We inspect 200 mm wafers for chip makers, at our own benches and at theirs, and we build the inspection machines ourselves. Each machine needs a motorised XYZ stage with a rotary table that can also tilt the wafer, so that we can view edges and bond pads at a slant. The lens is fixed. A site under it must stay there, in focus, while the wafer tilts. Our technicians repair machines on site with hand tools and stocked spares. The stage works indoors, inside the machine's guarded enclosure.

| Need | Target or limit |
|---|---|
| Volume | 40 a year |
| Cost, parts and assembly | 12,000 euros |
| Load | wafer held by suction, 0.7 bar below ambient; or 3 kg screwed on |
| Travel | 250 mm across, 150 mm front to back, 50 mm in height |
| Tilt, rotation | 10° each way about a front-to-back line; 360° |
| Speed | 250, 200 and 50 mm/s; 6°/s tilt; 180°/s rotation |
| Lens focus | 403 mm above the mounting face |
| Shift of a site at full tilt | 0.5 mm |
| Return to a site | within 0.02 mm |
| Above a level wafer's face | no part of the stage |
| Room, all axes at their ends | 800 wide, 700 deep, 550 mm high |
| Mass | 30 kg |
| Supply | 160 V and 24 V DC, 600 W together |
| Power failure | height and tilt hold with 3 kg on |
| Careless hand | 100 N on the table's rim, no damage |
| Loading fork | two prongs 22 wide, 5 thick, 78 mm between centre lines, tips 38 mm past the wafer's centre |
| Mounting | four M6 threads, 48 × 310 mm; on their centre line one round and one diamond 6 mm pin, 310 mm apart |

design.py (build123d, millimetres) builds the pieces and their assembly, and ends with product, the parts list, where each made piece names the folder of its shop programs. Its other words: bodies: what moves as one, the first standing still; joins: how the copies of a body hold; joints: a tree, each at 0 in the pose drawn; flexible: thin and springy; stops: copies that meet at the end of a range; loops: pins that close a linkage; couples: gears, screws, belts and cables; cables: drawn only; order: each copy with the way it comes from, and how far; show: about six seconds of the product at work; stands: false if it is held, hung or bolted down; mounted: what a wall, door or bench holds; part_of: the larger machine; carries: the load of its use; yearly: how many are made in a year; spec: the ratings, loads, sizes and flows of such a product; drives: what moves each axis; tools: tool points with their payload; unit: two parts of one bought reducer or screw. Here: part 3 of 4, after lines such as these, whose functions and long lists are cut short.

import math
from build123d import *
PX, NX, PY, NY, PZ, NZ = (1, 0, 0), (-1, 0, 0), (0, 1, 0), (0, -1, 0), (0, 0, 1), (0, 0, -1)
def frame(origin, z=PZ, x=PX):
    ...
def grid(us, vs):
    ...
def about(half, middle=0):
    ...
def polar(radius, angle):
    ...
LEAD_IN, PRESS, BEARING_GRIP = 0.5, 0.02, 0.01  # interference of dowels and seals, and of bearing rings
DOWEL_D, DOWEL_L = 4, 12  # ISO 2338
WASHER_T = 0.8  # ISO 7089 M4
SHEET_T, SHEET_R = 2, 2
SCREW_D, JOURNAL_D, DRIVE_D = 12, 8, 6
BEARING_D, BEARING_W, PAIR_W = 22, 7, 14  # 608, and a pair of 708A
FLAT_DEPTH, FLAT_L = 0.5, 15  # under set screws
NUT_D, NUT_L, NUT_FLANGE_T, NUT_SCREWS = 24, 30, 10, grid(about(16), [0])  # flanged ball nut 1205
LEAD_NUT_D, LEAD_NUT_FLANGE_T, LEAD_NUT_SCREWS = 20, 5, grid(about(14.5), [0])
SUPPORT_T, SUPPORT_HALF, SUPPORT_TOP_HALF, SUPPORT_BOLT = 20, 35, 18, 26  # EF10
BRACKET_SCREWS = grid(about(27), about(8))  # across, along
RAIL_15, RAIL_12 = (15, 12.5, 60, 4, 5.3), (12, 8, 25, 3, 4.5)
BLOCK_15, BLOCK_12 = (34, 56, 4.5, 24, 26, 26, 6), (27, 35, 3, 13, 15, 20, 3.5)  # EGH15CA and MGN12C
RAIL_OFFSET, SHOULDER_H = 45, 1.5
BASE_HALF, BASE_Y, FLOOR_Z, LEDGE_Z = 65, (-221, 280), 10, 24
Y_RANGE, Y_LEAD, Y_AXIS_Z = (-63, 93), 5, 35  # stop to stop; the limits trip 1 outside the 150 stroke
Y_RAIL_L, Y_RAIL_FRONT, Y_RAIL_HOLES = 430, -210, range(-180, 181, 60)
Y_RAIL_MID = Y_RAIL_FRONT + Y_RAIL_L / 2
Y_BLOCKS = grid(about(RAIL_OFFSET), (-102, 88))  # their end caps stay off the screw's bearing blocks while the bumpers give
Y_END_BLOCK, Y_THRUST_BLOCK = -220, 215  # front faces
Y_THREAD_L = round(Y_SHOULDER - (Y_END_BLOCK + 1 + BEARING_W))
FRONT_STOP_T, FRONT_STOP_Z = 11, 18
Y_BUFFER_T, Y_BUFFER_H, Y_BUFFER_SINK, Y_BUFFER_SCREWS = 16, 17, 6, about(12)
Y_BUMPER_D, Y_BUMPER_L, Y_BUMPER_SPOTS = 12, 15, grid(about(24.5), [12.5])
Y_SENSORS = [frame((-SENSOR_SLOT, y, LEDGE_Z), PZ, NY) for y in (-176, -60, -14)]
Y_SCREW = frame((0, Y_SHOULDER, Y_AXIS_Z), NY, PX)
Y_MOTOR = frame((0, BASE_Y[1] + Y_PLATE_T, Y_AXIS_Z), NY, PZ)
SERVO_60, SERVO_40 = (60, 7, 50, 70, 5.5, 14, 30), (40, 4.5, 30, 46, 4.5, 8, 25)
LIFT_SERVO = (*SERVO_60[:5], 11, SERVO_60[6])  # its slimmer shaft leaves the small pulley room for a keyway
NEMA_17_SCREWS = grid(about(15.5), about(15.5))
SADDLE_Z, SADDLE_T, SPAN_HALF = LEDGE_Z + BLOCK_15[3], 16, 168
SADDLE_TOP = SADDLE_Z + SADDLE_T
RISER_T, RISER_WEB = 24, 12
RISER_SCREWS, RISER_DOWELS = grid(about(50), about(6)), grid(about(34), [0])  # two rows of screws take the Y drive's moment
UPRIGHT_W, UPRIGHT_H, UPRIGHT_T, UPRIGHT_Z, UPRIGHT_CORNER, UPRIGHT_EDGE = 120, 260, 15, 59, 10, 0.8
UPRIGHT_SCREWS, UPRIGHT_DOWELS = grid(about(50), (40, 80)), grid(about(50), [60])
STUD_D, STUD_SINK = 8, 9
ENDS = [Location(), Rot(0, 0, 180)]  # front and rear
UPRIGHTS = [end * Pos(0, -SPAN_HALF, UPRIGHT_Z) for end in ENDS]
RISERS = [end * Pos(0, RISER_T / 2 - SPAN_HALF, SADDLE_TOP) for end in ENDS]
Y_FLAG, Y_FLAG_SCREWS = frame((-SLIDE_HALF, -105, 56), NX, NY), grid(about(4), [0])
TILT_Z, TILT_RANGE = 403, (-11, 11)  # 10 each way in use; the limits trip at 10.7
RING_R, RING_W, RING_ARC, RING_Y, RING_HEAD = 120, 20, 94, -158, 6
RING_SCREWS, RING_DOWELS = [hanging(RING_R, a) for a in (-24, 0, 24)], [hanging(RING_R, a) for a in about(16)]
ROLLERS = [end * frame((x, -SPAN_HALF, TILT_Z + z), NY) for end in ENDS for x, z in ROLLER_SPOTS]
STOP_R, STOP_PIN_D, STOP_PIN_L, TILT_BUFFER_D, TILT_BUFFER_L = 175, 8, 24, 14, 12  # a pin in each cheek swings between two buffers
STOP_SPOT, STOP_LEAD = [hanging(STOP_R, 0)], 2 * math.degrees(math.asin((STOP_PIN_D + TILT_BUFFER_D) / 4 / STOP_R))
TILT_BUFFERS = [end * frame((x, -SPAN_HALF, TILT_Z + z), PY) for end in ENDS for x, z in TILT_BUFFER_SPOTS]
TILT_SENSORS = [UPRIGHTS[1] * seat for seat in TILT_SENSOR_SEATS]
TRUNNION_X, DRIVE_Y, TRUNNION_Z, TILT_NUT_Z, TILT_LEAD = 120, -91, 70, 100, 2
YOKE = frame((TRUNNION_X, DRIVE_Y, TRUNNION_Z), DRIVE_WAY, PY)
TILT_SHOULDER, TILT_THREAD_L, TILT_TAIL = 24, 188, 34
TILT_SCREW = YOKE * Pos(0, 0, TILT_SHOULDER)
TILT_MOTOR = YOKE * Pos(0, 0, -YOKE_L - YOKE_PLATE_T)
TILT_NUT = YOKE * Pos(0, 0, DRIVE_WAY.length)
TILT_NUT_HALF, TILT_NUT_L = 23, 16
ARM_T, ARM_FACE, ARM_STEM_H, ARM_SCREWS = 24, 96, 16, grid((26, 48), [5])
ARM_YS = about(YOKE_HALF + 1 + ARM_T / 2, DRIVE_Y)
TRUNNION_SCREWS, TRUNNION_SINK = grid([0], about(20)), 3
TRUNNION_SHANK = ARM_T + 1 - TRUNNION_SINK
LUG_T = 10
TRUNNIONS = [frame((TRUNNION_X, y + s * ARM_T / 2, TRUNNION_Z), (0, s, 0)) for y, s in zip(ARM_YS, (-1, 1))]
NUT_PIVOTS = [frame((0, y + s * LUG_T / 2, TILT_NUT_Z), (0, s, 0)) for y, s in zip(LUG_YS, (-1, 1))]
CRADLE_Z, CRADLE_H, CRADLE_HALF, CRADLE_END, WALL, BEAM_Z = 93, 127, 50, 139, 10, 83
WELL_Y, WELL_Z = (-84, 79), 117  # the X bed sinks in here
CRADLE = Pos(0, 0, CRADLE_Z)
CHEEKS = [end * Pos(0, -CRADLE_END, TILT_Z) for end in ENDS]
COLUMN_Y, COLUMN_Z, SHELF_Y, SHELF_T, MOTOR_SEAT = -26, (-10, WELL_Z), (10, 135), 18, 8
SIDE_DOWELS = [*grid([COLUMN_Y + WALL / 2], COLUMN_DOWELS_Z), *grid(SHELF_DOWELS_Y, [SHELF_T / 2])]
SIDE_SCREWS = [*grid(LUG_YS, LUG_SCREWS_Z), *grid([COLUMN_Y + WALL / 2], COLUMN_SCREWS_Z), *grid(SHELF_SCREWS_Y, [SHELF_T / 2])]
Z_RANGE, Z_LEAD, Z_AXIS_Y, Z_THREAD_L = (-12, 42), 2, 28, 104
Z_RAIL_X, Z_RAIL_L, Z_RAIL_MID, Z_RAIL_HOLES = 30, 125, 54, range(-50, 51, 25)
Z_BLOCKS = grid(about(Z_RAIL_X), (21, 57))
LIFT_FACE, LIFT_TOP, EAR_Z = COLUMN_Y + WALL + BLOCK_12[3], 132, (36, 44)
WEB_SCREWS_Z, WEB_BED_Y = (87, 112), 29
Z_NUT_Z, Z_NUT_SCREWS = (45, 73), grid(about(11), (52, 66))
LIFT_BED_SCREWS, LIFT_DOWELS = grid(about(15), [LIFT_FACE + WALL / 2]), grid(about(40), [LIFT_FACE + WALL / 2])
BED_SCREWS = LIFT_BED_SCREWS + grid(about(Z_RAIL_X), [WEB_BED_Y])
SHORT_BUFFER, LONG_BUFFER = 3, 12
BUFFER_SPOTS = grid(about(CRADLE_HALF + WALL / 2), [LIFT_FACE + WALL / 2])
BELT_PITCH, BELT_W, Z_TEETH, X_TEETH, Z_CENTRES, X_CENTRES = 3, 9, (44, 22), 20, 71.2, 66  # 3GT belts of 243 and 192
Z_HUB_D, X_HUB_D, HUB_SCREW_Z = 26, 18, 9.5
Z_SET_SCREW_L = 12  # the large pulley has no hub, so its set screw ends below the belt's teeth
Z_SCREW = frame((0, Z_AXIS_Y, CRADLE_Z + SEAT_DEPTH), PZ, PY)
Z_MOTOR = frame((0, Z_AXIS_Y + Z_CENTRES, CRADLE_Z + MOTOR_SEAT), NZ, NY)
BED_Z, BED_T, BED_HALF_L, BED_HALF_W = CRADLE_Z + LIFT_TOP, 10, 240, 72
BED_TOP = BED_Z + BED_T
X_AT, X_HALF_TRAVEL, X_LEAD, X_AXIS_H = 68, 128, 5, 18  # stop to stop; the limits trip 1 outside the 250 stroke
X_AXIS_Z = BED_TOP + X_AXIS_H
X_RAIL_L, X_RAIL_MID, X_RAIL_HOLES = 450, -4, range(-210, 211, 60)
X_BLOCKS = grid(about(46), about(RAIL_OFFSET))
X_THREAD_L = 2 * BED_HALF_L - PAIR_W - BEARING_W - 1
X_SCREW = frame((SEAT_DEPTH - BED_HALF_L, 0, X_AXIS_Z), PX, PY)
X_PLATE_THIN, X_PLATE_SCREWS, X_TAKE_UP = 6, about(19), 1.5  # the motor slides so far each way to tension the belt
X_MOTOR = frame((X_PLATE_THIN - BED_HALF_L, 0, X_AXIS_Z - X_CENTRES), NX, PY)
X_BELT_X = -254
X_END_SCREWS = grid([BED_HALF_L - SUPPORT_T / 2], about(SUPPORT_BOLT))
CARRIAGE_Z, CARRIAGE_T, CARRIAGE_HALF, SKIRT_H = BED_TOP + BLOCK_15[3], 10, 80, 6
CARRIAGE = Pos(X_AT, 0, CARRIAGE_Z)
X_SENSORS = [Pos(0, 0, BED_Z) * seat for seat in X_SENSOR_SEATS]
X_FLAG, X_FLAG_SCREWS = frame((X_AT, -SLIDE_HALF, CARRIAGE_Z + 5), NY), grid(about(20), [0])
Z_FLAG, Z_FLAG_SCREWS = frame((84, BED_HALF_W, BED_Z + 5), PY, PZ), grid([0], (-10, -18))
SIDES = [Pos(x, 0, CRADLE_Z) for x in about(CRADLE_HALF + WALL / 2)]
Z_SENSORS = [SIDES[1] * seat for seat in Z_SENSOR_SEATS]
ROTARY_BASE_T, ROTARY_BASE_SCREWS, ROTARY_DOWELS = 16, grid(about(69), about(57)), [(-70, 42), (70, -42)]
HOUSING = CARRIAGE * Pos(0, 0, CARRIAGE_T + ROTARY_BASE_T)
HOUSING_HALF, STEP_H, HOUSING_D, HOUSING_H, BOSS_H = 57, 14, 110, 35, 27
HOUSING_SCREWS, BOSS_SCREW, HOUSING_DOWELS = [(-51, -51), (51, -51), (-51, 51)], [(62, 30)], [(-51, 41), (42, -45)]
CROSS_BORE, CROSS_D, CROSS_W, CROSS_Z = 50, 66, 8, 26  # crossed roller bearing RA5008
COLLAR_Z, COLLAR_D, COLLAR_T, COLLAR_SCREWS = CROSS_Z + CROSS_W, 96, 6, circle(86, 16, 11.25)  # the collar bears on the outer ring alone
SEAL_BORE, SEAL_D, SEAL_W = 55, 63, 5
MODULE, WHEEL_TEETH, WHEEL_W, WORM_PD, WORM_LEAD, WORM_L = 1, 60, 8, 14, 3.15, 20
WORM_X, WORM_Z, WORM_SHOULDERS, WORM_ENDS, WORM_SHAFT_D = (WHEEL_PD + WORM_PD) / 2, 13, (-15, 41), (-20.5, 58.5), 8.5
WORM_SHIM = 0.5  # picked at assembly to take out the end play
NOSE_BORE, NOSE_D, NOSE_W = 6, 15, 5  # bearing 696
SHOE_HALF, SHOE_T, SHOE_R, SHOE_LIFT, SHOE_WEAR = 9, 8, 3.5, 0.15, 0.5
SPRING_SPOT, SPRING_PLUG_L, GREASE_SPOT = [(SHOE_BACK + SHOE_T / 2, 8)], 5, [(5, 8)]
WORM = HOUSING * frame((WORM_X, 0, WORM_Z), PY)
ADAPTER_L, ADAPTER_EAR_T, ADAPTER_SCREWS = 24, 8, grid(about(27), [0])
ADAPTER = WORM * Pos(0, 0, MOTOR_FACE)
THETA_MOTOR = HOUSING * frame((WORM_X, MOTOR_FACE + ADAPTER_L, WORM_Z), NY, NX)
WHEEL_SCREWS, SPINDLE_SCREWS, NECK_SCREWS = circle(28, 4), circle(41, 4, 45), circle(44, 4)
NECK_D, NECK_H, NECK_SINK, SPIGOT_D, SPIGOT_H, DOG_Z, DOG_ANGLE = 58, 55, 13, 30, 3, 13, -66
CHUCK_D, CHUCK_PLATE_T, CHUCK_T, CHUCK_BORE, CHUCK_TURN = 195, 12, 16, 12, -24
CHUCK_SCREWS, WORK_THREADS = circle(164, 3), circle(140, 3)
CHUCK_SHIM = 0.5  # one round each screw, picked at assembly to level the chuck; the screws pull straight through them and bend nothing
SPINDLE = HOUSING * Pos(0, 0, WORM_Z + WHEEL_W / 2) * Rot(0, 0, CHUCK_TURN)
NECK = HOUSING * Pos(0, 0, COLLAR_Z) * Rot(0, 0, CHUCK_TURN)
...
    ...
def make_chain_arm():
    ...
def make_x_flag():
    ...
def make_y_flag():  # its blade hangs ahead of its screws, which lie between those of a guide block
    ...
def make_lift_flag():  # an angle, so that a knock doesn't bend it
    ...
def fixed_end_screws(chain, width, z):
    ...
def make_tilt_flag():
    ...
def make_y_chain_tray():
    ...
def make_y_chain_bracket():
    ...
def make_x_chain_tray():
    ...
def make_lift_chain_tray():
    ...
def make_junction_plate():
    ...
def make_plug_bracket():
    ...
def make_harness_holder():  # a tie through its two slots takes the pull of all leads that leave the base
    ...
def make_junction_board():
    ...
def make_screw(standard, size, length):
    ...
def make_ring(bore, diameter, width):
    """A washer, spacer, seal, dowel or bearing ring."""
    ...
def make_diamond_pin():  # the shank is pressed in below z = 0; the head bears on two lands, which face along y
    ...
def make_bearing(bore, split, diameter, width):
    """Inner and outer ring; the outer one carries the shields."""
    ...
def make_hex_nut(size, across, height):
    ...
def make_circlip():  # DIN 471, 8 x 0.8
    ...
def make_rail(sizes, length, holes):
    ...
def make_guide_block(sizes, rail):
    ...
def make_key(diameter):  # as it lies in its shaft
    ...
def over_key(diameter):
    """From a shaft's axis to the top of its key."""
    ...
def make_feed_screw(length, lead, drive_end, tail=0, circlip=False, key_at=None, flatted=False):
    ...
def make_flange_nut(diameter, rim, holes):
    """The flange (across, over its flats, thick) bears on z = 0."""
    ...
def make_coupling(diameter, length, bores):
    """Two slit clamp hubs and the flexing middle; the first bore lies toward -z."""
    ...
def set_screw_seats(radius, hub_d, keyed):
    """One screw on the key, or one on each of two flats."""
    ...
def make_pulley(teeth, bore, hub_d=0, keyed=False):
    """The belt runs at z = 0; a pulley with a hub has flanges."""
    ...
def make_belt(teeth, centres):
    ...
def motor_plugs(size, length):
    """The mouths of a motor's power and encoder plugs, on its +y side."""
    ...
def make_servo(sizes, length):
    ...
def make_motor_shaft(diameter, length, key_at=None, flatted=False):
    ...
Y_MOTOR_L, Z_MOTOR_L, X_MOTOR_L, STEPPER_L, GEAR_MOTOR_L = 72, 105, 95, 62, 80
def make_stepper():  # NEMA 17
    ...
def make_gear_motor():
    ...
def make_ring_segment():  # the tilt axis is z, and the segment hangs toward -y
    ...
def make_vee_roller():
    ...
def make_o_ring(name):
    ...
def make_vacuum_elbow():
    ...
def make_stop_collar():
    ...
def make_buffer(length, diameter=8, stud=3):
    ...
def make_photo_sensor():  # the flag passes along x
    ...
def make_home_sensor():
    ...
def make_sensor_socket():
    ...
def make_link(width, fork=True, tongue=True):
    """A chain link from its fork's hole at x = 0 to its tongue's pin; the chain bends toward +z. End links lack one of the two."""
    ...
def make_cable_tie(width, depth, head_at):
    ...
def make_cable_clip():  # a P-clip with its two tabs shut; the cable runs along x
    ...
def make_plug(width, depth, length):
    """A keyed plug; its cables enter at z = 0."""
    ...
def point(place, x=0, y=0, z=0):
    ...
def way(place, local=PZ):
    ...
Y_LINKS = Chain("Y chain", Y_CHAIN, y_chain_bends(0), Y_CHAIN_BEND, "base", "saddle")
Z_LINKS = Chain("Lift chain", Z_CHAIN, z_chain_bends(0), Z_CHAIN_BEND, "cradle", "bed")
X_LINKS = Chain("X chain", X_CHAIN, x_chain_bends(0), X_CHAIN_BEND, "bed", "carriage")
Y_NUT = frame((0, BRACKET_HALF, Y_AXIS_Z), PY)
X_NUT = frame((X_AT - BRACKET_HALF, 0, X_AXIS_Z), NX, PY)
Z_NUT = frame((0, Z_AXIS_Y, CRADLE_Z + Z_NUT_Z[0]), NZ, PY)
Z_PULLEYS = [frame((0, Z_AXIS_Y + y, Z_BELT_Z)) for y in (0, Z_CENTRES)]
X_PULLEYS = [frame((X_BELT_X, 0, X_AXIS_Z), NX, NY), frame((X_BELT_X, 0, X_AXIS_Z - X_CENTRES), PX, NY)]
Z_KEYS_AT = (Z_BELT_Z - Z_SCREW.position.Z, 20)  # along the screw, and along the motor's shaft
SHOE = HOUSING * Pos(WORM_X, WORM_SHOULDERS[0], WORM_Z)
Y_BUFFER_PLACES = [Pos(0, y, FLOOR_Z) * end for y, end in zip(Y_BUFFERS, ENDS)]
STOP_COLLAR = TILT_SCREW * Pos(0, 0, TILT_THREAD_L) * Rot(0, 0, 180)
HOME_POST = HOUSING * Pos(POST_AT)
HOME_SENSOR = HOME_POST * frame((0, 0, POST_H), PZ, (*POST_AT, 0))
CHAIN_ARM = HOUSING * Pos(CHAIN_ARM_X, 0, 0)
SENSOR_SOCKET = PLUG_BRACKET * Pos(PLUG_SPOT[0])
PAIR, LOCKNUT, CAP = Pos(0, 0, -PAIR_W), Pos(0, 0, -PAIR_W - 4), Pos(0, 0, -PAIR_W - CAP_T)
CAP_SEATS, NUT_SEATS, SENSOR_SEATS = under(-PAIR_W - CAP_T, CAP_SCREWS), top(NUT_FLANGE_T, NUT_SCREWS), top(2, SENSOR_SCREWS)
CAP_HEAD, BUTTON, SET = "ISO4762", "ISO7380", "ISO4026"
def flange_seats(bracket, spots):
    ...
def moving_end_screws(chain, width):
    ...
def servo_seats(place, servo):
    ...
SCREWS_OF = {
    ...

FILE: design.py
    "cradle": {
        "Z rail screw": (CAP_HEAD, 3, 10, on(CRADLE, back(COLUMN_Y + WALL + RAIL_12[1] - RAIL_12[4], grid(about(Z_RAIL_X), [Z_RAIL_MID + z for z in Z_RAIL_HOLES])))),
        "Z cap screw": (CAP_HEAD, 3, 12, on(Z_SCREW, CAP_SEATS)),
        "Z motor screw": (CAP_HEAD, 4, 16, servo_seats(Z_MOTOR * Pos(0, 0, -WASHER_T), SERVO_60)),
        "Side screw": (CAP_HEAD, 5, 20, on(SIDES[0], left(-WALL / 2, SIDE_SCREWS[4:])) + on(SIDES[1], right(WALL / 2, SIDE_SCREWS[4:]))),
        "Lug screw": (CAP_HEAD, 5, 20, on(SIDES[0], left(-WALL / 2, SIDE_SCREWS[:4])) + on(SIDES[1], right(WALL / 2, SIDE_SCREWS[:4]))),
        "Cheek screw": (CAP_HEAD, 5, 20, on(CHEEKS, front(-WALL, CHEEK_SCREWS))),
        "Ring screw": (CAP_HEAD, 4, 12, on(CHEEKS, back(-4.4, RING_SCREWS))),
        "Tilt flag screw": (BUTTON, 3, 8, flange_seats(TILT_FLAG, TILT_FLAG_SCREWS)),
        "Z sensor screw": (BUTTON, 3, 8, on(Z_SENSORS, SENSOR_SEATS)),
        "Z tray screw": (BUTTON, 4, 10, flange_seats(Z_TRAY, Z_TRAY_SCREWS)),
        "Junction screw": (BUTTON, 4, 10, flange_seats(JUNCTION, JUNCTION_SCREWS)),
        "Board screw": (BUTTON, 3, 12, on(BOARD, under(-SPACER_L - SHEET_T, BOARD_HOLES[:1]))),
        "Standoff screw": (BUTTON, 3, 16, on(BOARD, under(-SPACER_L - SHEET_T, BOARD_HOLES[1:]))),
        "Clip screw": (BUTTON, 3, 8, on(CLIP, top(2 * CLIP_T, CENTRE))),
        "Lift chain foot screw": (BUTTON, 3, 8, fixed_end_screws(Z_CHAIN, NARROW, 2))},
    "Z screw": {"Z screw set screw": (SET, 4, Z_SET_SCREW_L, on(Z_PULLEYS[0], set_screw_seats(over_key(DRIVE_D) + Z_SET_SCREW_L, 0, True)))},
    "Z rotor": {"Z motor set screw": (SET, 4, 6, on(Z_PULLEYS[1], set_screw_seats(over_key(LIFT_SERVO[5]) + 6, Z_HUB_D, True)))},
    "bed": {
        "Web screw": (CAP_HEAD, 5, 16, on(CRADLE, front(LIFT_FACE + 5.4, grid(about(Z_RAIL_X), WEB_SCREWS_Z)))),
        "Nut block screw": (CAP_HEAD, 4, 12, on(CRADLE, front(LIFT_FACE + 5, Z_NUT_SCREWS))),
        "Z block screw": (CAP_HEAD, 3, 10, on(CRADLE, back(LIFT_FACE + WALL - 3, around(Z_BLOCKS, 10, 7.5)))),
        "Z nut screw": (CAP_HEAD, 4, 12, on(Z_NUT, top(LEAD_NUT_FLANGE_T, LEAD_NUT_SCREWS))),
        "Bed screw": (CAP_HEAD, 5, 16, top(BED_TOP - 5.4, BED_SCREWS)),
        "X rail screw": (CAP_HEAD, 4, 16, top(BED_TOP + RAIL_15[1] - RAIL_15[4], grid([X_RAIL_MID + x for x in X_RAIL_HOLES], about(RAIL_OFFSET)))),
        "X cap screw": (CAP_HEAD, 3, 12, on(X_SCREW, CAP_SEATS)),
        "X plate screw": (CAP_HEAD, 5, 30, left(-BED_HALF_L, grid(X_PLATE_SCREWS, [BED_Z + BED_T / 2]))),
        "X end screw": (CAP_HEAD, 6, 20, top(X_AXIS_Z - 7, X_END_SCREWS)),
        "X motor screw": (CAP_HEAD, 4, 16, servo_seats(X_MOTOR, SERVO_40)),
        "X sensor screw": (BUTTON, 3, 8, on(X_SENSORS, SENSOR_SEATS)),
        "Z flag screw": (BUTTON, 3, 8, on(Z_FLAG, top(SHEET_T, Z_FLAG_SCREWS))),
        "X tray screw": (BUTTON, 4, 10, flange_seats(X_TRAY, X_TRAY_SCREWS)),
        "X chain foot screw": (BUTTON, 3, 8, fixed_end_screws(X_CHAIN, NARROW, 2)),
        "Lift chain head screw": (BUTTON, 3, 8, moving_end_screws(Z_LINKS, NARROW))},
    "X screw": {"X screw set screw": (SET, 4, 6, on(X_PULLEYS[0], set_screw_seats(DRIVE_D / 2 - FLAT_DEPTH + 6, X_HUB_D, False)))},
    "X rotor": {"X motor set screw": (SET, 4, 5, on(X_PULLEYS[1], set_screw_seats(SERVO_40[5] / 2 - FLAT_DEPTH + 5, X_HUB_D, False)))},

    "carriage": {
        "X nut screw": (CAP_HEAD, 4, 16, on(X_NUT, NUT_SEATS)),
        "Carriage screw": (CAP_HEAD, 4, 10, on(CARRIAGE, top(CARRIAGE_T - 5, around(X_BLOCKS, 13, 13) + [(v, u) for u, v in BRACKET_SCREWS]))),
        "Rotary base screw": (CAP_HEAD, 5, 20, on(HOUSING, top(-5.4, ROTARY_BASE_SCREWS))),
        "Housing screw": (CAP_HEAD, 4, 16, on(HOUSING, top(STEP_H - 5, HOUSING_SCREWS + BOSS_SCREW))),
        "Collar screw": (CAP_HEAD, 3, 8, on(HOUSING, top(COLLAR_Z + COLLAR_T - 3, COLLAR_SCREWS))),
        "Spring plug": (SET, 6, SPRING_PLUG_L, on(HOUSING, right(HOUSING_HALF, SPRING_SPOT))),
        "Grease plug": (BUTTON, 4, 6, on(HOUSING, right(HOUSING_HALF, GREASE_SPOT))),
        "Adapter screw": (CAP_HEAD, 4, 16, on(ADAPTER, top(ADAPTER_EAR_T, ADAPTER_SCREWS))),
        "Theta motor screw": (CAP_HEAD, 3, 20, on(ADAPTER, under(8, NEMA_17_SCREWS))),
        "Post screw": (CAP_HEAD, 4, 40, on(HOME_POST, top(POST_H - 10, POST_SCREWS))),
        "Home sensor screw": (BUTTON, 3, 12, on(HOME_POST, top(POST_H + 7, CENTRE))),
        "Chain arm long screw": (CAP_HEAD, 4, 45, on(CHAIN_ARM, top(CHAIN_ARM_H - 3, [(0, CHAIN_ARM_SCREWS[0])]))),
        "Chain arm screw": (CAP_HEAD, 4, 16, on(CHAIN_ARM, top(CHAIN_ARM_T, [(0, CHAIN_ARM_SCREWS[1])]))),
        "X chain head screw": (BUTTON, 3, 8, moving_end_screws(X_LINKS, NARROW)),
        "X flag screw": (BUTTON, 3, 8, on(X_FLAG, top(SHEET_T, X_FLAG_SCREWS))),
        "Plug bracket screw": (BUTTON, 3, 6, flange_seats(PLUG_BRACKET, PLUG_BRACKET_SCREWS)),
        "Socket screw": (CAP_HEAD, 3, 20, on(SENSOR_SOCKET, under(-14, CENTRE)))},
    "chuck": {
        "Wheel screw": (CAP_HEAD, 4, 16, on(SPINDLE, under(-WHEEL_W, WHEEL_SCREWS))),
        "Neck screw": (CAP_HEAD, 5, 50, on(NECK, top(NECK_H - NECK_SINK, SPINDLE_SCREWS))),
        "Home dog": (CAP_HEAD, 3, 6, [NECK * DOG_SEAT]),
        "Chuck plate screw": (CAP_HEAD, 5, 16, on(CHUCK, top(-CHUCK_SHIM - 5.4, NECK_SCREWS))),
        "Chuck screw": (CAP_HEAD, 6, 16, on(CHUCK, top(CHUCK_T - 10, CHUCK_SCREWS)))},
}
SCREWS = {name: row for rows in SCREWS_OF.values() for name, row in rows.items()}


def screws(name):
    *sizes, seats = SCREWS[name]
    screw = make_screw(*sizes)
    return [seat * screw for seat in seats]


# Screws through sheet or slots end in a nut: the thickness that each clamps
GRIPS = {**dict.fromkeys(("Y chain foot", "Y chain head", "Lift chain foot", "X chain foot"), 2 + SHEET_T), "Board": BOARD_T + SPACER_L + SHEET_T, "Socket": 14 + SHEET_T,
         "X motor": WASHER_T + X_PLATE_THIN + SERVO_40[1]}
NUTS = {3: (5.5, 2.4), 4: (7, 3.2)}  # ISO 4032: across, high


def nuts(name):
    _, size, _, seats = SCREWS[f"{name} screw"]
    nut = make_hex_nut(size, *NUTS[size])
    return [seat * frame((0, 0, -GRIPS[name]), NZ) * nut for seat in seats]


# ---------------------------------------------------------------- cables

def station(body, at, heading):
    return [body, [round(c, 2) for c in Vector(*at)], [round(c, 4) for c in Vector(*heading).normalized()]]


def laid(body, radius, *corners):
    """Straight runs with round bends; the first and the last corner only give the way in and out."""
    corners, stations = [Vector(*corner) for corner in corners], []
    for before, corner, after in zip(corners, corners[1:], corners[2:]):
        into, out = (corner - before).normalized(), (after - corner).normalized()
        reach = radius * math.tan(math.radians(into.get_angle(out)) / 2)
        if not stations or (Vector(*stations[-1][1]) - (corner - into * reach)).length > 2:
            stations.append(station(body, corner - into * reach, into))
        stations.append(station(body, corner + out * reach, out))
    return stations


def draped(body, *spots):
    """A free curve; the first and the last spot only give the way in and out."""
    spots = [Vector(*spot) for spot in spots]
    return [station(body, b, (b - a).normalized() + (c - b).normalized()) for a, b, c in zip(spots, spots[1:], spots[2:])]


def backward(stations):
    return [[body, at, [-c for c in heading]] for body, at, heading in reversed(stations)]


def plugged(body, mouth):
    return [station(body, point(mouth), way(mouth, NZ))]


def joined(body, radius, start, corners, end):
    """Leads a cable from the end of one stretch round some corners to the start of the next."""
    return start + laid(body, radius, start[-1][1], *corners, end[0][1]) + end


def sensor_lead(body, sensor, side):
    return plugged(body, sensor * frame((3.5 * side, -7.5, 2), (side, 0, 0), PY))


def last(stations):
    return stations[-1][1]


THICK, MEDIUM, SLIM, THIN = 6, 5, 4, 2.5  # the tight chains of lift and X slide take nothing thicker than the slim size
BLACK, GREEN, GREY = "black rubber", "#1d4038 rubber", "grey rubber"
BUNDLE_X, BUNDLE_Y, TIE_Z, DRAWN_IN = -240, -189, 267, 0.9  # the loose end of the harness, tied up in a hank
CLAMP = HOLDER * frame((0, -HOLDER_REACH, 13), PY, PX)
TIE_SIZES = ((40, 28, 0), (40, 21, 0), (25, 26, 7.5))  # the last one's head seats on the holder
TIES = [Pos(BUNDLE_X, BUNDLE_Y + 7, TIE_Z), frame((-237, -164, 153), (-0.3, -0.3, 1), (1, 0, 0.3)), CLAMP]
HOST_PLUGS = [frame((BUNDLE_X, -176, 247), NZ), frame((BUNDLE_X, -168, 219), NZ)]  # power, signals
LEAD_PLUGS = [frame((-281, -165, 140), NZ), frame((-255, -166, 92), (1, 0, -1), (1, 0, 1))]  # Y servo, stepper
TILT_PLUGS = [frame((216, -45, 75), PX, PY), frame((213, -62, 73), PX, PY)]
COUPLER = Pos(-158, -60, 108)
LEAD_TIE = frame((226, 36, 275.5), PY)
D_SUB, ROUND_PLUG = frame((-168, -199, 7.5), NY), frame((-191, -176, 6), (1, -3, 0), (3, 1, 0))


def harness(start, slot, across, deep):
    """Through the holder's tie at a slot (y, z), over the floor and up through both other ties; across counts to the right in the bundle, deep to the front."""
    y, z = slot
    low = (-94 - y) / 20
    spots = [(CLAMP.position.X, y, z), (-193, -120 - 19 * low, z + 34 - 23 * low), (-224 + 0.7 * across, -145 - deep, 93 + 0.7 * across),
             (-237 + 0.84 * across, -164 - deep, 153 + 0.25 * across), (-244 + 0.9 * across, -177 - deep, 210), (BUNDLE_X + DRAWN_IN * across, BUNDLE_Y - 0.7 * deep, TIE_Z)]
    return start + [station("base", spots[0], NX)] + draped("base", *spots) + [station("base", spots[-1], PZ)]


def over_the_top(start, across, y, height):
    """The hank that stands above the upper tie, and comes down through it again."""
    x0, y0, _ = last(start)
    up, down = Vector(x0 + 21, y0, TIE_Z + height), Vector(BUNDLE_X + across + 21, y, TIE_Z + height)
    crown = (up + down) / 2 + Vector(0, 0, (down - up).length / 2)
    return start + [station("base", up, PZ), station("base", crown, down - up), station("base", down, NZ), station("base", (BUNDLE_X + DRAWN_IN * across, y, TIE_Z), NZ)]


def to_host(start, across, plug, height, d=THIN):
    """The tie draws the signal leads in against its band."""
    mouth, band = HOST_PLUGS[plug].position, TIES[0].position.Y + TIE_SIZES[0][1] / 2
    return over_the_top(start, across, min(mouth.Y, band - d / 2 + 0.1), height) + [station("base", (BUNDLE_X + across, mouth.Y, mouth.Z), NZ)]


def to_plug(start, across, height, spots, plug):
    start = over_the_top(start, across, BUNDLE_Y + 5, height)
    return start + draped("base", last(start), *spots, point(plug)) + [station("base", point(plug), way(plug))]


def from_y_chain(lane, up, slot, across, deep):
    """The harness side of a cable that leaves the Y chain's fixed end."""
    return harness(backward(Y_LINKS.lane(lane, up)[:1]), slot, across, deep)


def tilt_loop(lane, up=-0.8):
    """Through the Y chain and down in a loop, which takes up the tilt."""
    run = Y_LINKS.lane(lane, up)[1:]
    (x, y, _), inside = last(run), 5 * (up > 0)
    drop, rise = Vector(x, y - 22 + inside, 56), Vector(inside - 146, y + lane - 4, 56)
    bottom = (drop + rise) / 2 - Vector(0, 0, (rise - drop).length / 2)
    return run + [station("saddle", drop, NZ), station("saddle", bottom, rise - drop), station("saddle", rise, PZ)]


def up_to_cradle(lane, entry, up=-0.8):
    """From the loop up beside the Y chain's bracket, and only above it over to the cradle."""
    run, (dx, dz) = tilt_loop(lane, up), polar(20, 150)
    return run + [station("saddle", Vector(*last(run)) + Vector(0, 8, 26), (0, 1, 1)),
                  station("cradle", Vector(*entry) + Vector(dx, 0, dz - 20), (dz, 0, -dx)), station("cradle", entry, PX)]


def up_to_bed(lane, across, up=-0.8):
    """On under the cradle's beams, through the lift chain and back under the bed."""
    run = Z_LINKS.lane(across, up)
    return up_to_cradle(lane, (-118, *run[0][1][1:]), up=up) + run + [station("bed", (-66, *last(run)[1:]), NX)]


def x_motor_cable(lane, across, mouth):
    run, (x, _, z) = up_to_bed(lane, across), point(mouth)
    return joined("bed", 20, run, [(x + 12, *last(run)[1:]), (x + 12, last(run)[1], z - 24), (x, 0, z - 24)], plugged("bed", mouth))


def z_motor_cable(lane, y, x, mouth):
    _, motor_y, z = point(mouth)
    return joined("cradle", 20, up_to_cradle(lane, (-118, y, 147)), [(x, y, 147), (x, motor_y, z)], plugged("cradle", mouth))


def up_to_carriage(run, x, across, up, radius):
    chain = X_LINKS.lane(across, up)
    return joined("bed", radius, run, [(x, *last(run)[1:]), (x, *chain[0][1][1:])], chain)


def theta_cable(lane, lift_lane, x, across, mouth):
    """On through the X chain, and from below into the stepper's plug."""
    return up_to_carriage(up_to_bed(lane, lift_lane), x, across, -0.8, 20) + [station("carriage", mouth.position - Vector(20, 0, 20), PX)] + plugged("carriage", mouth)


def from_board(number, across):
    """From one of the junction board's inputs through the lift chain."""
    mouth, chain = BOARD * Pos(*BOARD_INPUTS[number], BOARD_T + 7), Z_LINKS.lane(across, 4)
    (x, _, z), (_, y, low) = point(mouth), chain[0][1]
    run = joined("cradle", 8, backward(plugged("cradle", mouth)), [(x, -16 + 4 * (number % 2), z), (x, -16 + 4 * (number % 2), low), (x, y, low)], chain)
    return run + [station("bed", (-66, *last(run)[1:]), NX)]


def x_sensor_cable(number, across, sensor, x, z):
    run, end = from_board(number, across), sensor_lead("bed", sensor, -1)
    edge = [station("bed", (last(end)[0] - 36, -74, z), PX)]
    return joined("bed", 8, run, [(x, *last(run)[1:]), (x, -82, 218), (x + 30, -74, z)], edge) + end


def z_sensor_cable(number, sensor, z):
    """Through both side plates' windows, between the lift's nut and its motor."""
    mouth, end = BOARD * Pos(*BOARD_INPUTS[number], BOARD_T + 7), sensor_lead("cradle", sensor, 1)
    (x, _, high), (sx, sy, sz) = point(mouth), last(end)
    corners = [(x, -20, high), (x, 54, z), (71, 54, z), (76, 54, sz - 22), (sx, sy, sz - 22)]
    return joined("cradle", 8, backward(plugged("cradle", mouth)), corners, end)


def on_saddle(lane, x, corners, end):
    """From the Y chain's upper layer onto the saddle and back along it."""
    run = Y_LINKS.lane(lane, 4)[1:]
    turn = -98 - (x + 62)
    return joined("saddle", 8, run, [(last(run)[0], turn, last(run)[2]), (x, turn, 66), *corners], end)


def tilt_motor_cable(lane, x, y, plug, side):
    px, py, pz = point(plug)
    run = on_saddle(lane, x, [(x, y, 66), (118, y, 66), (142, y - 8, 92), (px - 12, py, pz)], [station("saddle", (px, py, pz), PX)])
    mouth = TILT_MOTOR * frame((side, -22, -12), NY)
    tail = [station("saddle", (px + 20, py, pz), PX), station("saddle", (px + 29, py - 9, pz), NY), station("saddle", (px + 20, py - 18, pz + 2), (-1, 0, 0.2)),
            station("yoke", point(TILT_MOTOR, side, -31, -21), way(TILT_MOTOR)), *plugged("yoke", mouth)]
    return run, tail


def tilt_sensor_cable(lane, x, sensor, side):
    end = sensor_lead("saddle", sensor, side)
    sx, sy, sz = last(end)
    rise = math.copysign(22, sx)
    over_web = SADDLE_TOP + RISER_WEB + 3
    return on_saddle(lane, x, [(x, 128 + 2 * side, 66), (rise, 128 + 2 * side, 66), (rise, 142, over_web), (rise, sy, over_web), (rise, sy, sz - 3.5)], end)


def from_base(start, radius, corners, slot, across, deep):
    """Along the base's left flank, below the Y flag, and out over the holder."""
    x, _, z = corners[-1]
    return harness(joined("base", radius, start, [*corners, (x, slot[0], z)], [station("base", (-100, slot[0], z), NX)]), slot, across, deep)


def y_motor_cable(mouth, x, z, slot, across):
    _, y, high = point(mouth)
    return from_base(backward(plugged("base", mouth)), 20, [(x, y, high), (-73.5, 230, z)], slot, across, 0)


def y_sensor_cable(sensor, side, x, slot, across):
    start = backward(sensor_lead("base", sensor, side))
    x0, y, high = last(start)
    return from_base(start, 8, [(x0, y - 5 * side, high), (x, y - 22 * side, LEDGE_Z - 2)], slot, across, 6)


def cable(d, finish, *stretches):
    return {"d": d, "finish": finish, "through": [spot for stretch in stretches for spot in stretch]}


Y_PLUGS, Z_PLUGS = on(Y_MOTOR, motor_plugs(60, Y_MOTOR_L)), on(Z_MOTOR, motor_plugs(60, Z_MOTOR_L))
X_PLUGS, THETA_PLUGS = on(X_MOTOR, motor_plugs(40, X_MOTOR_L)), on(THETA_MOTOR, motor_plugs(42, STEPPER_L))
TILT_POWER, TILT_ENCODER = tilt_motor_cable(-9, -56, -12, TILT_PLUGS[0], 4), tilt_motor_cable(-4, -53, -16, TILT_PLUGS[1], -4)
SOCKET_OUT = SENSOR_SOCKET * frame((-1, -10, -7), NY)
HOME_RUN = up_to_carriage(from_board(0, 2), -112, 8, 4, 8)
EARTH_LANE, EARTH_LUG = X_LINKS.lane(-11, 3.9), point(CHAIN_ARM, 0, CHAIN_ARM_SCREWS[1] + 3.5, CHAIN_ARM_T + 2)
LEFT_LIMIT_RUN = from_board(1, -2)
BOARD_OUT = BOARD * Pos(*BOARD_OUTPUT, BOARD_T + 7)
TAIL_R = (CLIP * CLIP_EYE).position.Y - BOARD_OUT.position.Y
TAIL_BOW = [station("cradle", (-170, -57, 166), (-1, 2, 3)), station("cradle", (-163, -33, 182), (1, 1, 0))]  # slack for the whole tilt, ahead of the X motor
TAIL_HELD = [station("cradle", at, PX) for at in (point(CLIP * CLIP_EYE, z=CLIP_W / 2), point(BOARD_OUT, TAIL_R, 0, TAIL_R))]

CABLES = {
    "Y power": cable(THICK, BLACK, to_plug(y_motor_cable(Y_PLUGS[0], -70, 11, (-113, 10), -19), 14, 70, [(-248, -182, 224), (-273, -172, 179)], LEAD_PLUGS[0])),
    "Y encoder": cable(MEDIUM, BLACK, to_host(y_motor_cable(Y_PLUGS[1], -78, 17, (-113, 16), -13), 13, 1, 77, MEDIUM)),
    "Z power": cable(THICK, GREEN, backward(to_host(from_y_chain(18.5, -0.8, (-96, 27), 19, 6), -12, 0, 73)), z_motor_cable(18.5, -16, -92, Z_PLUGS[0])),
    "Z encoder": cable(MEDIUM, BLACK, backward(to_host(from_y_chain(12, -0.8, (-95, 21.5), 19, 0), -6, 1, 66, MEDIUM)), z_motor_cable(12, -22, -84, Z_PLUGS[1])),
    "sensors": cable(MEDIUM, BLACK, backward(to_plug(from_y_chain(6, -0.8, (-95, 16), 12, 0), -19, 79, [(-259, -183, 222), (-245, -155, 148), (-231, -141, 73), (-208, -146, 17), (-178, -174, 8)], D_SUB)),
                     tilt_loop(6), [station("saddle", point(COUPLER, z=5), PZ)]),
    "sensors tail": cable(MEDIUM, BLACK, [station("saddle", point(COUPLER, z=23), PZ)], TAIL_BOW, TAIL_HELD, plugged("cradle", BOARD_OUT)),
    "theta encoder": cable(SLIM, BLACK, backward(to_plug(from_y_chain(0, -0.8, (-95, 10), -12, 6), 20, 81, [(-221, -183, 222), (-234, -155, 153), (-223, -140, 79), (-206, -144, 20)], ROUND_PLUG)),
                           theta_cable(0, 9, -92, -6, THETA_PLUGS[1])),
    "theta power": cable(SLIM, GREEN, backward(theta_cable(-6, 3, -100, 1, THETA_PLUGS[0])),
                         to_plug(from_y_chain(-6, -0.8, (-101, 10), -19, 6), 7, 72, [(-244, -182, 224), (-261, -171, 174), (-267, -165, 122)], LEAD_PLUGS[1])),
    "X encoder": cable(SLIM, BLACK, backward(to_host(from_y_chain(-12, -0.8, (-101, 16), -6, 0), 18, 1, 70, SLIM)), x_motor_cable(-12, -3, X_PLUGS[1])),
    "X power": cable(SLIM, BLACK, backward(to_host(from_y_chain(-18.5, -0.8, (-107, 10), -6, 6), 17, 0, 75)), x_motor_cable(-18.5, -9, X_PLUGS[0])),
    "tilt power": cable(THIN, BLACK, backward(to_host(from_y_chain(-9, 4, (-104, 21), 0, 0), -5, 0, 96)), TILT_POWER[0]),
    "tilt encoder": cable(THIN, BLACK, backward(to_host(from_y_chain(-4, 4, (-101, 21), 5, 0), -17, 1, 93)), TILT_ENCODER[0]),
    "tilt power tail": cable(THIN, "#8a3030 rubber", TILT_POWER[1]),
    "tilt encoder tail": cable(THIN, "#a8a040 rubber", TILT_ENCODER[1]),
    "tilt right limit": cable(THIN, BLACK, backward(to_host(from_y_chain(-18, 4, (-106, 18), -1, 5), -13, 1, 81)), tilt_sensor_cable(-18, -62, TILT_SENSORS[1], -1)),
    "tilt left limit": cable(THIN, BLACK, backward(to_host(from_y_chain(-14, 4, (-106, 15), 2, 6), -10, 1, 74)), tilt_sensor_cable(-14, -59, TILT_SENSORS[0], 1)),
    "Y front limit": cable(THIN, BLACK, to_host(y_sensor_cable(Y_SENSORS[0], -1, -79, (-114, 22), 13), -1, 1, 86)),
    "Y home": cable(THIN, GREY, to_host(y_sensor_cable(Y_SENSORS[1], 1, -78, (-111, 22), 9.5), 3, 1, 79)),
    "Y rear limit": cable(THIN, BLACK, to_host(y_sensor_cable(Y_SENSORS[2], 1, -81, (-108, 22), 6), 7, 1, 82)),
    "Z lower limit": cable(THIN, BLACK, z_sensor_cable(4, Z_SENSORS[0], 125)),
    "Z upper limit": cable(THIN, BLACK, z_sensor_cable(5, Z_SENSORS[1], 140)),
    "X right limit": cable(THIN, BLACK, x_sensor_cable(2, -6, X_SENSORS[2], -150, 228)),
    "X home": cable(THIN, BLACK, x_sensor_cable(3, -10, X_SENSORS[1], -135, 231)),
    "X left limit": cable(THIN, BLACK, LEFT_LIMIT_RUN, draped("bed", last(LEFT_LIMIT_RUN), (-122, -45, 213), (-140, -58, 196), (-152, -64, 168), (-190, -70, 148),
                                                              (-222, -76, 190), (-214, -77, 229), (-195, -75.5, 237)), sensor_lead("bed", X_SENSORS[0], -1)),
    "theta home": cable(THIN, BLACK, joined("carriage", 8, HOME_RUN, [(30, *last(HOME_RUN)[1:]), (60, 70, 265), (170, 70, 265), (226, 46, 274), (226, 26, 277),
                                                                      (190, *point(SOCKET_OUT)[1:])], plugged("carriage", SOCKET_OUT))),
    "vacuum": cable(4, GREY, backward(over_the_top(from_y_chain(3, 3.2, (-102, 26), 9, -4), -16, BUNDLE_Y + 7, 76)), up_to_carriage(up_to_bed(3, 9, 3.2), -106, 9, -1.5, 14),
                    plugged("carriage", HOUSING * VACUUM_PORT * ELBOW_MOUTH)),
    "saddle earth": cable(THIN, GREEN, [station("base", (-70, -42, 21), (-0.5, -1, 0.2)), station("base", (-70, -79, 23), NY), station("base", (-80, -88, 21), NX)],
                          Y_LINKS.lane(-20.7, 4), [station("saddle", (-82, -92, 65), (0.5, 0, -1)), station("saddle", (-71, -83, 56), PY)]),
    # The carriage's earth lead runs in the X chain, not loose beside it, so that it follows the whole stroke
    "carriage earth": cable(THIN, GREEN, joined("bed", 8, [station("bed", point(X_TRAY, X_TRAY_SCREWS[0][0] - 4, -3.5, X_TRAY_SCREWS[0][1]), PX)],
                                                [(-126, 75.5, 230), (-126, *EARTH_LANE[0][1][1:])], EARTH_LANE[:1])[:-1],
                            joined("carriage", 8, EARTH_LANE, [(20, *last(EARTH_LANE)[1:]), (20, 100, 296), (EARTH_LUG[0], 80, 296)], [station("carriage", EARTH_LUG, NY)])),
    "theta home tail": cable(THIN, BLACK, joined("carriage", 8, [station("carriage", point(HOME_SENSOR, -6, 4, 3.5), way(HOME_SENSOR, PY))],
                                                 [(132, 0, 330), (142, 6, 300), (156, -6, 277), (174, -2, 281)], [station("carriage", (174, 19, 281), PY)])),
}


if __name__ == "__main__":
    guide_block, small_block, ball_nut = make_guide_block(BLOCK_15, RAIL_15), make_guide_block(BLOCK_12, RAIL_12), make_flange_nut(NUT_D, (40, 30, NUT_FLANGE_T), NUT_SCREWS)
    y_rail, x_rail, z_rail = make_rail(RAIL_15, Y_RAIL_L, [y - Y_RAIL_MID for y in Y_RAIL_HOLES]), make_rail(RAIL_15, X_RAIL_L, X_RAIL_HOLES), make_rail(RAIL_12, Z_RAIL_L, Z_RAIL_HOLES)
    pair_inner, pair_outer = make_bearing(JOURNAL_D, 12.5, BEARING_D, PAIR_W)
    inner_608, outer_608 = make_bearing(JOURNAL_D, 12.5, BEARING_D, BEARING_W)
    inner_688, outer_688 = make_bearing(8, 10.6, 16, 5)
    inner_626, outer_626 = make_bearing(6, 10.2, 19, 6)
    inner_696, outer_696 = make_bearing(NOSE_BORE, 8.9, NOSE_D, NOSE_W)
    bearing_cap, thin_nut, circlip, washer, dowel = make_bearing_cap(), make_hex_nut(8, 13, 4), make_circlip(), make_ring(8.4, 16, 1.6), make_ring(0, DOWEL_D, DOWEL_L)
    front_stop, y_buffer, riser, upright, cheek, side_plate = make_front_stop(), make_y_buffer(), make_riser(), make_upright(), make_cheek(), make_side_plate()
    trunnion_arm, trunnion_block, trunnion_pin, nut_pin, tilt_lug = make_trunnion_arm(), make_trunnion_block(), make_trunnion_pin(), make_nut_pin(), make_tilt_lug()
    ring_segment, vee_roller, lift_web, photo_sensor, spacer = make_ring_segment(), make_vee_roller(), make_lift_web(), make_photo_sensor(), make_ring(3.2, 6, SPACER_L)
    short_buffer, long_buffer, narrow_link, wide_link = make_buffer(SHORT_BUFFER), make_buffer(LONG_BUFFER), make_link(NARROW), make_link(WIDE)
    y_bumper, tilt_buffer, stop_pin = make_buffer(Y_BUMPER_L, Y_BUMPER_D, 4), make_ring(5.2, TILT_BUFFER_D, TILT_BUFFER_L), make_ring(0, STOP_PIN_D, STOP_PIN_L)
    small_washer, chuck_shim, half_dowel = make_ring(4.3, 9, WASHER_T), make_ring(6.1, 12, CHUCK_SHIM), Pos(0, 0, -DOWEL_L / 2)
    lead_tie = make_ring(THIN - 0.6, THIN + 1.4, 2.5)
    lead_nut = make_flange_nut(LEAD_NUT_D, (37, 24, LEAD_NUT_FLANGE_T), LEAD_NUT_SCREWS)
    feed_screws = (Y_SCREW, TILT_SCREW, Z_SCREW, X_SCREW)
    floating_ends = (Y_SCREW * Pos(0, 0, Y_THREAD_L), X_SCREW * Pos(0, 0, X_THREAD_L))
    z_guide = frame((0, COLUMN_Y + WALL, CRADLE_Z), PY, PZ)
    x_buffer = [(X_BUFFER[0], X_AXIS_Z + X_BUFFER[1])]

    assembly = Compound(children=[
        Location() * make_y_base(),  # Y base-1
        *[frame((x, Y_RAIL_MID, LEDGE_Z), PZ, PY) * y_rail for x in about(RAIL_OFFSET)],  # Y rail
        *[frame((x, y, LEDGE_Z), PZ, PY) * guide_block for x, y in Y_BLOCKS],  # Y guide block
        *[Pos(s * RAIL_OFFSET, BASE_Y[0] + FRONT_STOP_T / 2, FRONT_STOP_Z) * end * front_stop for s, end in zip((1, -1), ENDS)],  # Front stop
        *[place * y_buffer for place in Y_BUFFER_PLACES],  # Y buffer
        *[seat * y_bumper for seat in on(Y_BUFFER_PLACES, back(Y_BUFFER_T / 2, Y_BUMPER_SPOTS))],  # Y bumper
        Pos(0, Y_END_BLOCK, Y_AXIS_Z) * make_y_end_block(),  # Y end block-1
        Pos(0, Y_THRUST_BLOCK, Y_AXIS_Z) * make_y_thrust_block(),  # Y thrust block-1
        Y_SCREW * make_feed_screw(Y_THREAD_L, Y_LEAD, 16, 10, circlip=True),  # Y ball screw-1
        Y_NUT * ball_nut,  # Y ball nut-1
        Pos(0, 0, Y_AXIS_Z) * make_y_nut_bracket(),  # Y nut bracket-1
        *[screw * PAIR * pair_inner for screw in feed_screws],  # Thrust pair inner ring
        *[screw * PAIR * pair_outer for screw in feed_screws],  # Thrust pair outer ring
        *[screw * LOCKNUT * thin_nut for screw in feed_screws],  # Locknut
        *[screw * CAP * bearing_cap for screw in feed_screws],  # Bearing cap
        *[end * inner_608 for end in floating_ends],  # End bearing inner ring
        *[end * outer_608 for end in floating_ends],  # End bearing outer ring
        *[end * Pos(0, 0, BEARING_W + 0.05) * circlip for end in floating_ends],  # Circlip
        Pos(0, BASE_Y[1], 0) * make_y_motor_plate(),  # Y motor plate-1
        Y_MOTOR * make_servo(SERVO_60, Y_MOTOR_L),  # Y motor-1
        Y_MOTOR * make_motor_shaft(*SERVO_60[5:]),  # Y motor rotor-1
        Y_MOTOR * Pos(0, 0, 30.5) * make_coupling(30, 30, (SERVO_60[5], DRIVE_D)),  # Y coupling-1

        Pos(0, 0, SADDLE_Z) * make_saddle(),  # Saddle-1
        *[seat * half_dowel * dowel for seat in on(RISERS, top(0, RISER_DOWELS))],  # Riser dowel
        *[place * riser for place in RISERS],  # Riser
        *[seat * half_dowel * dowel for seat in on(UPRIGHTS, back(0, UPRIGHT_DOWELS))],  # Upright dowel
        *[place * upright for place in UPRIGHTS],  # Upright
        *[place * tilt_buffer for place in TILT_BUFFERS],  # Tilt buffer
        *[place * vee_roller for place in ROLLERS],  # Vee roller
        *[place * Pos(0, 0, UPRIGHT_T - STUD_SINK) * washer for place in ROLLERS],  # Roller washer
        *[place * Pos(0, 0, UPRIGHT_T - STUD_SINK + 1.6) * thin_nut for place in ROLLERS],  # Roller nut
        *[end * frame((0, RING_Y, TILT_Z), NY) * ring_segment for end in ENDS],  # Ring segment

        *[Pos(ARM_FACE, y, SADDLE_TOP) * trunnion_arm for y in ARM_YS],  # Trunnion arm
        *[place * trunnion_block for place in TRUNNIONS],  # Trunnion block
        *[place * Pos(0, 0, -TRUNNION_SINK - BEARING_W) * inner_608 for place in TRUNNIONS],  # Trunnion bearing inner ring
        *[place * Pos(0, 0, -TRUNNION_SINK - BEARING_W) * outer_608 for place in TRUNNIONS],  # Trunnion bearing outer ring
        *[place * Pos(0, 0, -ARM_T - 1) * make_ring(8.1, 12, TRUNNION_SHANK - BEARING_W) for place in TRUNNIONS],  # Trunnion sleeve
        *[place * Pos(0, 0, -TRUNNION_SINK) * trunnion_pin for place in TRUNNIONS],  # Trunnion pin
        YOKE * make_yoke(),  # Yoke-1
        TILT_MOTOR * make_yoke_plate(),  # Yoke plate-1
        TILT_MOTOR * make_gear_motor(),  # Tilt motor-1
        TILT_MOTOR * make_motor_shaft(DRIVE_D, 21),  # Tilt motor rotor-1
        TILT_MOTOR * Pos(0, 0, 23) * make_coupling(19, 24, (DRIVE_D, DRIVE_D)),  # Tilt coupling-1
        TILT_SCREW * make_feed_screw(TILT_THREAD_L, TILT_LEAD, 16, TILT_TAIL),  # Tilt lead screw-1
        STOP_COLLAR * make_stop_collar(),  # Stop collar-1
        TILT_NUT * Pos(0, 0, TILT_NUT_L) * lead_nut,  # Tilt lead nut-1
        TILT_NUT * make_tilt_nut_block(),  # Tilt nut block-1
        *[place * Pos(0, 0, -LUG_T - 1) * make_ring(8.1, 11, LUG_T + 1 - 5) for place in NUT_PIVOTS],  # Lug sleeve
        *[place * nut_pin for place in NUT_PIVOTS],  # Nut pin
        *[place * Pos(0, 0, -5) * inner_688 for place in NUT_PIVOTS],  # Lug bearing inner ring
        *[place * Pos(0, 0, -5) * outer_688 for place in NUT_PIVOTS],  # Lug bearing outer ring
        *[Pos(place.position) * end * tilt_lug for place, end in zip(NUT_PIVOTS, ENDS)],  # Tilt lug

        *[place * cheek for place in CHEEKS],  # Cheek
        *[seat * Pos(0, 0, -STOP_PIN_L) * stop_pin for seat in on(CHEEKS, back(0, STOP_SPOT))],  # Tilt stop pin
        *[seat * half_dowel * dowel for seat in on(CHEEKS, front(-WALL, RING_DOWELS[:1]))],  # Ring dowel
        *[place * in_line(*front(-WALL, RING_DOWELS)) * make_diamond_pin() for place in CHEEKS],  # Ring diamond pin
        *[seat * half_dowel * dowel for seat in on(CHEEKS, back(0, CHEEK_DOWELS))],  # Cheek dowel
        *[place * side_plate for place in SIDES],  # Side plate
        *[seat * half_dowel * dowel for seat in on(CRADLE, flanks(SIDE_DOWELS[:2]))],  # Column dowel
        *[seat * half_dowel * dowel for seat in on(CRADLE, flanks(SIDE_DOWELS[2:]))],  # Shelf dowel
        SIDES[0] * CABLE_POST_SEAT * make_cable_post(),  # Cable post-1
        Pos(0, COLUMN_Y, CRADLE_Z) * make_lift_column(),  # Lift column-1
        Pos(0, Z_AXIS_Y, CRADLE_Z) * make_lift_shelf(),  # Lift shelf-1
        *[Pos(x, 0, Z_RAIL_MID) * z_guide * z_rail for x in about(Z_RAIL_X)],  # Z rail
        *[Pos(x, 0, z) * z_guide * small_block for x, z in Z_BLOCKS],  # Z guide block
        CRADLE * make_lift_carriage(),  # Lift carriage-1
        *[Pos(x, 0, CRADLE_Z) * lift_web for x in about(Z_RAIL_X)],  # Lift web
        Pos(Z_NUT.position) * make_lift_nut_block(),  # Lift nut block-1
        Z_SCREW * make_feed_screw(Z_THREAD_L, Z_LEAD, 16, key_at=Z_KEYS_AT[0]),  # Z lead screw-1
        Z_SCREW * Pos(0, 0, Z_KEYS_AT[0]) * make_key(DRIVE_D),  # Z screw key-1
        Z_NUT * lead_nut,  # Z lead nut-1
        Z_MOTOR * make_servo(LIFT_SERVO, Z_MOTOR_L),  # Z motor-1
        Z_MOTOR * make_motor_shaft(*LIFT_SERVO[5:], key_at=Z_KEYS_AT[1]),  # Z motor rotor-1
        Z_MOTOR * Pos(0, 0, Z_KEYS_AT[1]) * make_key(LIFT_SERVO[5]),  # Z motor key-1
        Z_PULLEYS[0] * make_pulley(Z_TEETH[0], DRIVE_D, keyed=True),  # Z screw pulley-1
        Z_PULLEYS[1] * make_pulley(Z_TEETH[1], LIFT_SERVO[5], Z_HUB_D, keyed=True),  # Z motor pulley-1
        Z_PULLEYS[0] * Rot(0, 0, 90) * make_belt(Z_TEETH, Z_CENTRES),  # Z belt-1
        *[CRADLE * seat * short_buffer for seat in top(WELL_Z, BUFFER_SPOTS) + top(EAR_Z[1], BUFFER_SPOTS)],  # Lift buffer

        Pos(0, 0, BED_Z) * make_x_bed(),  # X bed-1
        *[seat * dowel for seat in top(BED_Z - 7, LIFT_DOWELS)],  # Bed dowel
        *[Pos(X_RAIL_MID, y, BED_TOP) * x_rail for y in about(RAIL_OFFSET)],  # X rail
        *[Pos(X_AT + x, y, BED_TOP) * guide_block for x, y in X_BLOCKS],  # X guide block
        Pos(-BED_HALF_L, 0, X_AXIS_Z) * make_x_drive_plate(),  # X drive plate-1
        Pos(BED_HALF_L, 0, X_AXIS_Z) * make_x_end_block(),  # X end block-1
        *[seat * long_buffer for seat in right(SUPPORT_T - BED_HALF_L, x_buffer) + left(BED_HALF_L - SUPPORT_T, x_buffer)],  # X buffer
        X_SCREW * make_feed_screw(X_THREAD_L, X_LEAD, 21, 10, circlip=True, flatted=True),  # X ball screw-1
        X_NUT * ball_nut,  # X ball nut-1
        frame((X_AT, 0, X_AXIS_Z), PZ, PY) * make_x_nut_bracket(),  # X nut bracket-1
        X_MOTOR * make_servo(SERVO_40, X_MOTOR_L),  # X motor-1
        X_MOTOR * make_motor_shaft(*SERVO_40[5:], flatted=True),  # X motor rotor-1
        X_PULLEYS[0] * make_pulley(X_TEETH, DRIVE_D, X_HUB_D),  # X screw pulley-1
        X_PULLEYS[1] * make_pulley(X_TEETH, SERVO_40[5], X_HUB_D),  # X motor pulley-1
        frame((X_BELT_X, 0, X_AXIS_Z), PX, NZ) * make_belt((X_TEETH, X_TEETH), X_CENTRES),  # X belt-1
        CARRIAGE * make_x_carriage(),  # X carriage-1

        HOUSING * make_rotary_base(),  # Rotary base-1
        *[HOUSING * seat * dowel for seat in top(-ROTARY_BASE_T - 6, ROTARY_DOWELS)],  # Carriage dowel
        *[HOUSING * seat * dowel for seat in top(-6, HOUSING_DOWELS)],  # Housing dowel
        HOUSING * make_rotary_housing(),  # Rotary housing-1
        HOUSING * Pos(0, 0, CROSS_Z) * make_ring(CROSS_BORE, 56.8, CROSS_W),  # Crossed roller inner ring-1
        HOUSING * Pos(0, 0, CROSS_Z) * make_ring(57, CROSS_D, CROSS_W),  # Crossed roller outer ring-1
        HOUSING * Pos(0, 0, COLLAR_Z) * make_collar(),  # Collar-1
        HOUSING * Pos(0, 0, COLLAR_Z + COLLAR_T - SEAL_W) * make_ring(SEAL_BORE, SEAL_D, SEAL_W),  # Lip seal-1
        SPINDLE * make_spindle(),  # Spindle-1
        SPINDLE * make_worm_wheel(),  # Worm wheel-1
        WORM * make_worm(),  # Worm-1
        WORM * Pos(0, 0, WORM_SHOULDERS[0] - NOSE_W) * inner_696,  # Worm nose bearing inner ring-1
        WORM * Pos(0, 0, WORM_SHOULDERS[0] - NOSE_W) * outer_696,  # Worm nose bearing outer ring-1
        SHOE * make_worm_shoe(),  # Worm shoe-1
        HOUSING * right(WORM_X + SHOE_HALF, SPRING_SPOT)[0] * make_worm_spring(),  # Worm spring-1
        WORM * Pos(0, 0, WORM_SHOULDERS[1]) * inner_626,  # Worm bearing inner ring-1
        WORM * Pos(0, 0, WORM_SHOULDERS[1]) * outer_626,  # Worm bearing outer ring-1
        WORM * Pos(0, 0, WORM_SHOULDERS[1] + 6) * make_ring(13, 19, WORM_SHIM),  # Worm shim-1
        ADAPTER * make_motor_adapter(),  # Motor adapter-1
        THETA_MOTOR * make_stepper(),  # Theta motor-1
        THETA_MOTOR * make_motor_shaft(5, 14),  # Theta motor rotor-1
        THETA_MOTOR * Pos(0, 0, 13) * make_coupling(15, 20, (5, DRIVE_D)),  # Theta coupling-1
        NECK * make_neck(),  # Neck-1
        NECK * Pos(0, 0, NECK_H) * make_chuck_plate(),  # Chuck plate-1
        *[seat * chuck_shim for seat in on(CHUCK, top(-CHUCK_SHIM, CHUCK_SCREWS))],  # Chuck shim
        CHUCK * make_chuck(),  # Chuck-1
        HOUSING * VACUUM_PORT * make_vacuum_elbow(),  # Vacuum elbow-1
        HOUSING * Pos(0, 0, -STEM_SEAL_W - LEAD_IN) * make_ring(STEM_D, STEM_SEAL_D, STEM_SEAL_W),  # Stem seal-1
        SPINDLE * Pos(0, 0, SPINDLE_H - 5 + THIN_GLAND / 2) * make_o_ring("Spindle O-ring"),  # Spindle O-ring-1
        NECK * Pos(0, 0, NECK_H + SPIGOT_H + THIN_GLAND / 2) * make_o_ring("Neck O-ring"),  # Neck O-ring-1
        CHUCK * Pos(0, 0, SPIGOT_H - THICK_GLAND / 2) * make_o_ring("Chuck O-ring"),  # Chuck O-ring-1
        HOME_POST * make_home_post(),  # Home post-1
        HOME_SENSOR * make_home_sensor(),  # Home sensor-1
        CHAIN_ARM * make_chain_arm(),  # Chain arm-1
        PLUG_BRACKET * make_plug_bracket(),  # Plug bracket-1
        SENSOR_SOCKET * make_sensor_socket(),  # Sensor socket-1

        *[place * photo_sensor for place in Y_SENSORS],  # Y sensor
        *[place * photo_sensor for place in TILT_SENSORS],  # Tilt sensor
        *[place * photo_sensor for place in Z_SENSORS],  # Z sensor
        *[place * photo_sensor for place in X_SENSORS],  # X sensor
        Y_FLAG * make_y_flag(),  # Y flag-1
        TILT_FLAG * make_tilt_flag(),  # Tilt flag-1
        Z_FLAG * make_lift_flag(),  # Lift flag-1
        X_FLAG * make_x_flag(),  # X flag-1
        JUNCTION * make_junction_plate(),  # Junction plate-1
        *[BOARD * seat * spacer for seat in top(-SPACER_L, BOARD_HOLES)],  # Board spacer
        BOARD * make_junction_board(),  # Junction board-1
        CLIP * Pos(0, 0, -STANDOFF_L) * make_hex_nut(3, NUTS[3][0], STANDOFF_L),  # Clip standoff-1
        CLIP * make_cable_clip(),  # Cable clip-1
        Y_TRAY * make_y_chain_tray(),  # Y chain tray-1
        Y_CHAIN_ARM * make_y_chain_bracket(),  # Y chain bracket-1
        Z_TRAY * make_lift_chain_tray(),  # Lift chain tray-1
        X_TRAY * make_x_chain_tray(),  # X chain tray-1
        Y_LINKS.places[0] * make_link(WIDE, fork=False),  # Y chain fixed end-1
        *[place * wide_link for place in Y_LINKS.places[1:-1]],  # Y chain link
        Y_LINKS.places[-1] * make_link(WIDE, tongue=False),  # Y chain moving end-1
        Z_LINKS.places[0] * make_link(NARROW, fork=False),  # Lift chain fixed end-1
        *[place * narrow_link for place in Z_LINKS.places[1:-1]],  # Lift chain link
        Z_LINKS.places[-1] * make_link(NARROW, tongue=False),  # Lift chain moving end-1
        X_LINKS.places[0] * make_link(NARROW, fork=False),  # X chain fixed end-1
        *[place * narrow_link for place in X_LINKS.places[1:-1]],  # X chain link
        X_LINKS.places[-1] * make_link(NARROW, tongue=False),  # X chain moving end-1
        HOLDER * make_harness_holder(),  # Harness holder-1
        TIES[0] * make_cable_tie(*TIE_SIZES[0]),  # Upper cable tie-1
        TIES[1] * make_cable_tie(*TIE_SIZES[1]),  # Lower cable tie-1
        TIES[2] * make_cable_tie(*TIE_SIZES[2]),  # Holder cable tie-1
        HOST_PLUGS[0] * make_plug(42, 10, 26),  # Host plug-1
        HOST_PLUGS[1] * make_plug(48, 7, 22),  # Signal plug-1
        LEAD_PLUGS[0] * make_plug(16, 12, 30),  # Lead plug-1
        LEAD_PLUGS[1] * make_plug(20, 9, 26),  # Stepper plug-1
        TILT_PLUGS[0] * make_plug(8, 7, 20),  # Tilt plug-1
        TILT_PLUGS[1] * make_plug(11, 6, 20),  # Tilt encoder plug-1
        LEAD_TIE * lead_tie,  # Lead tie-1
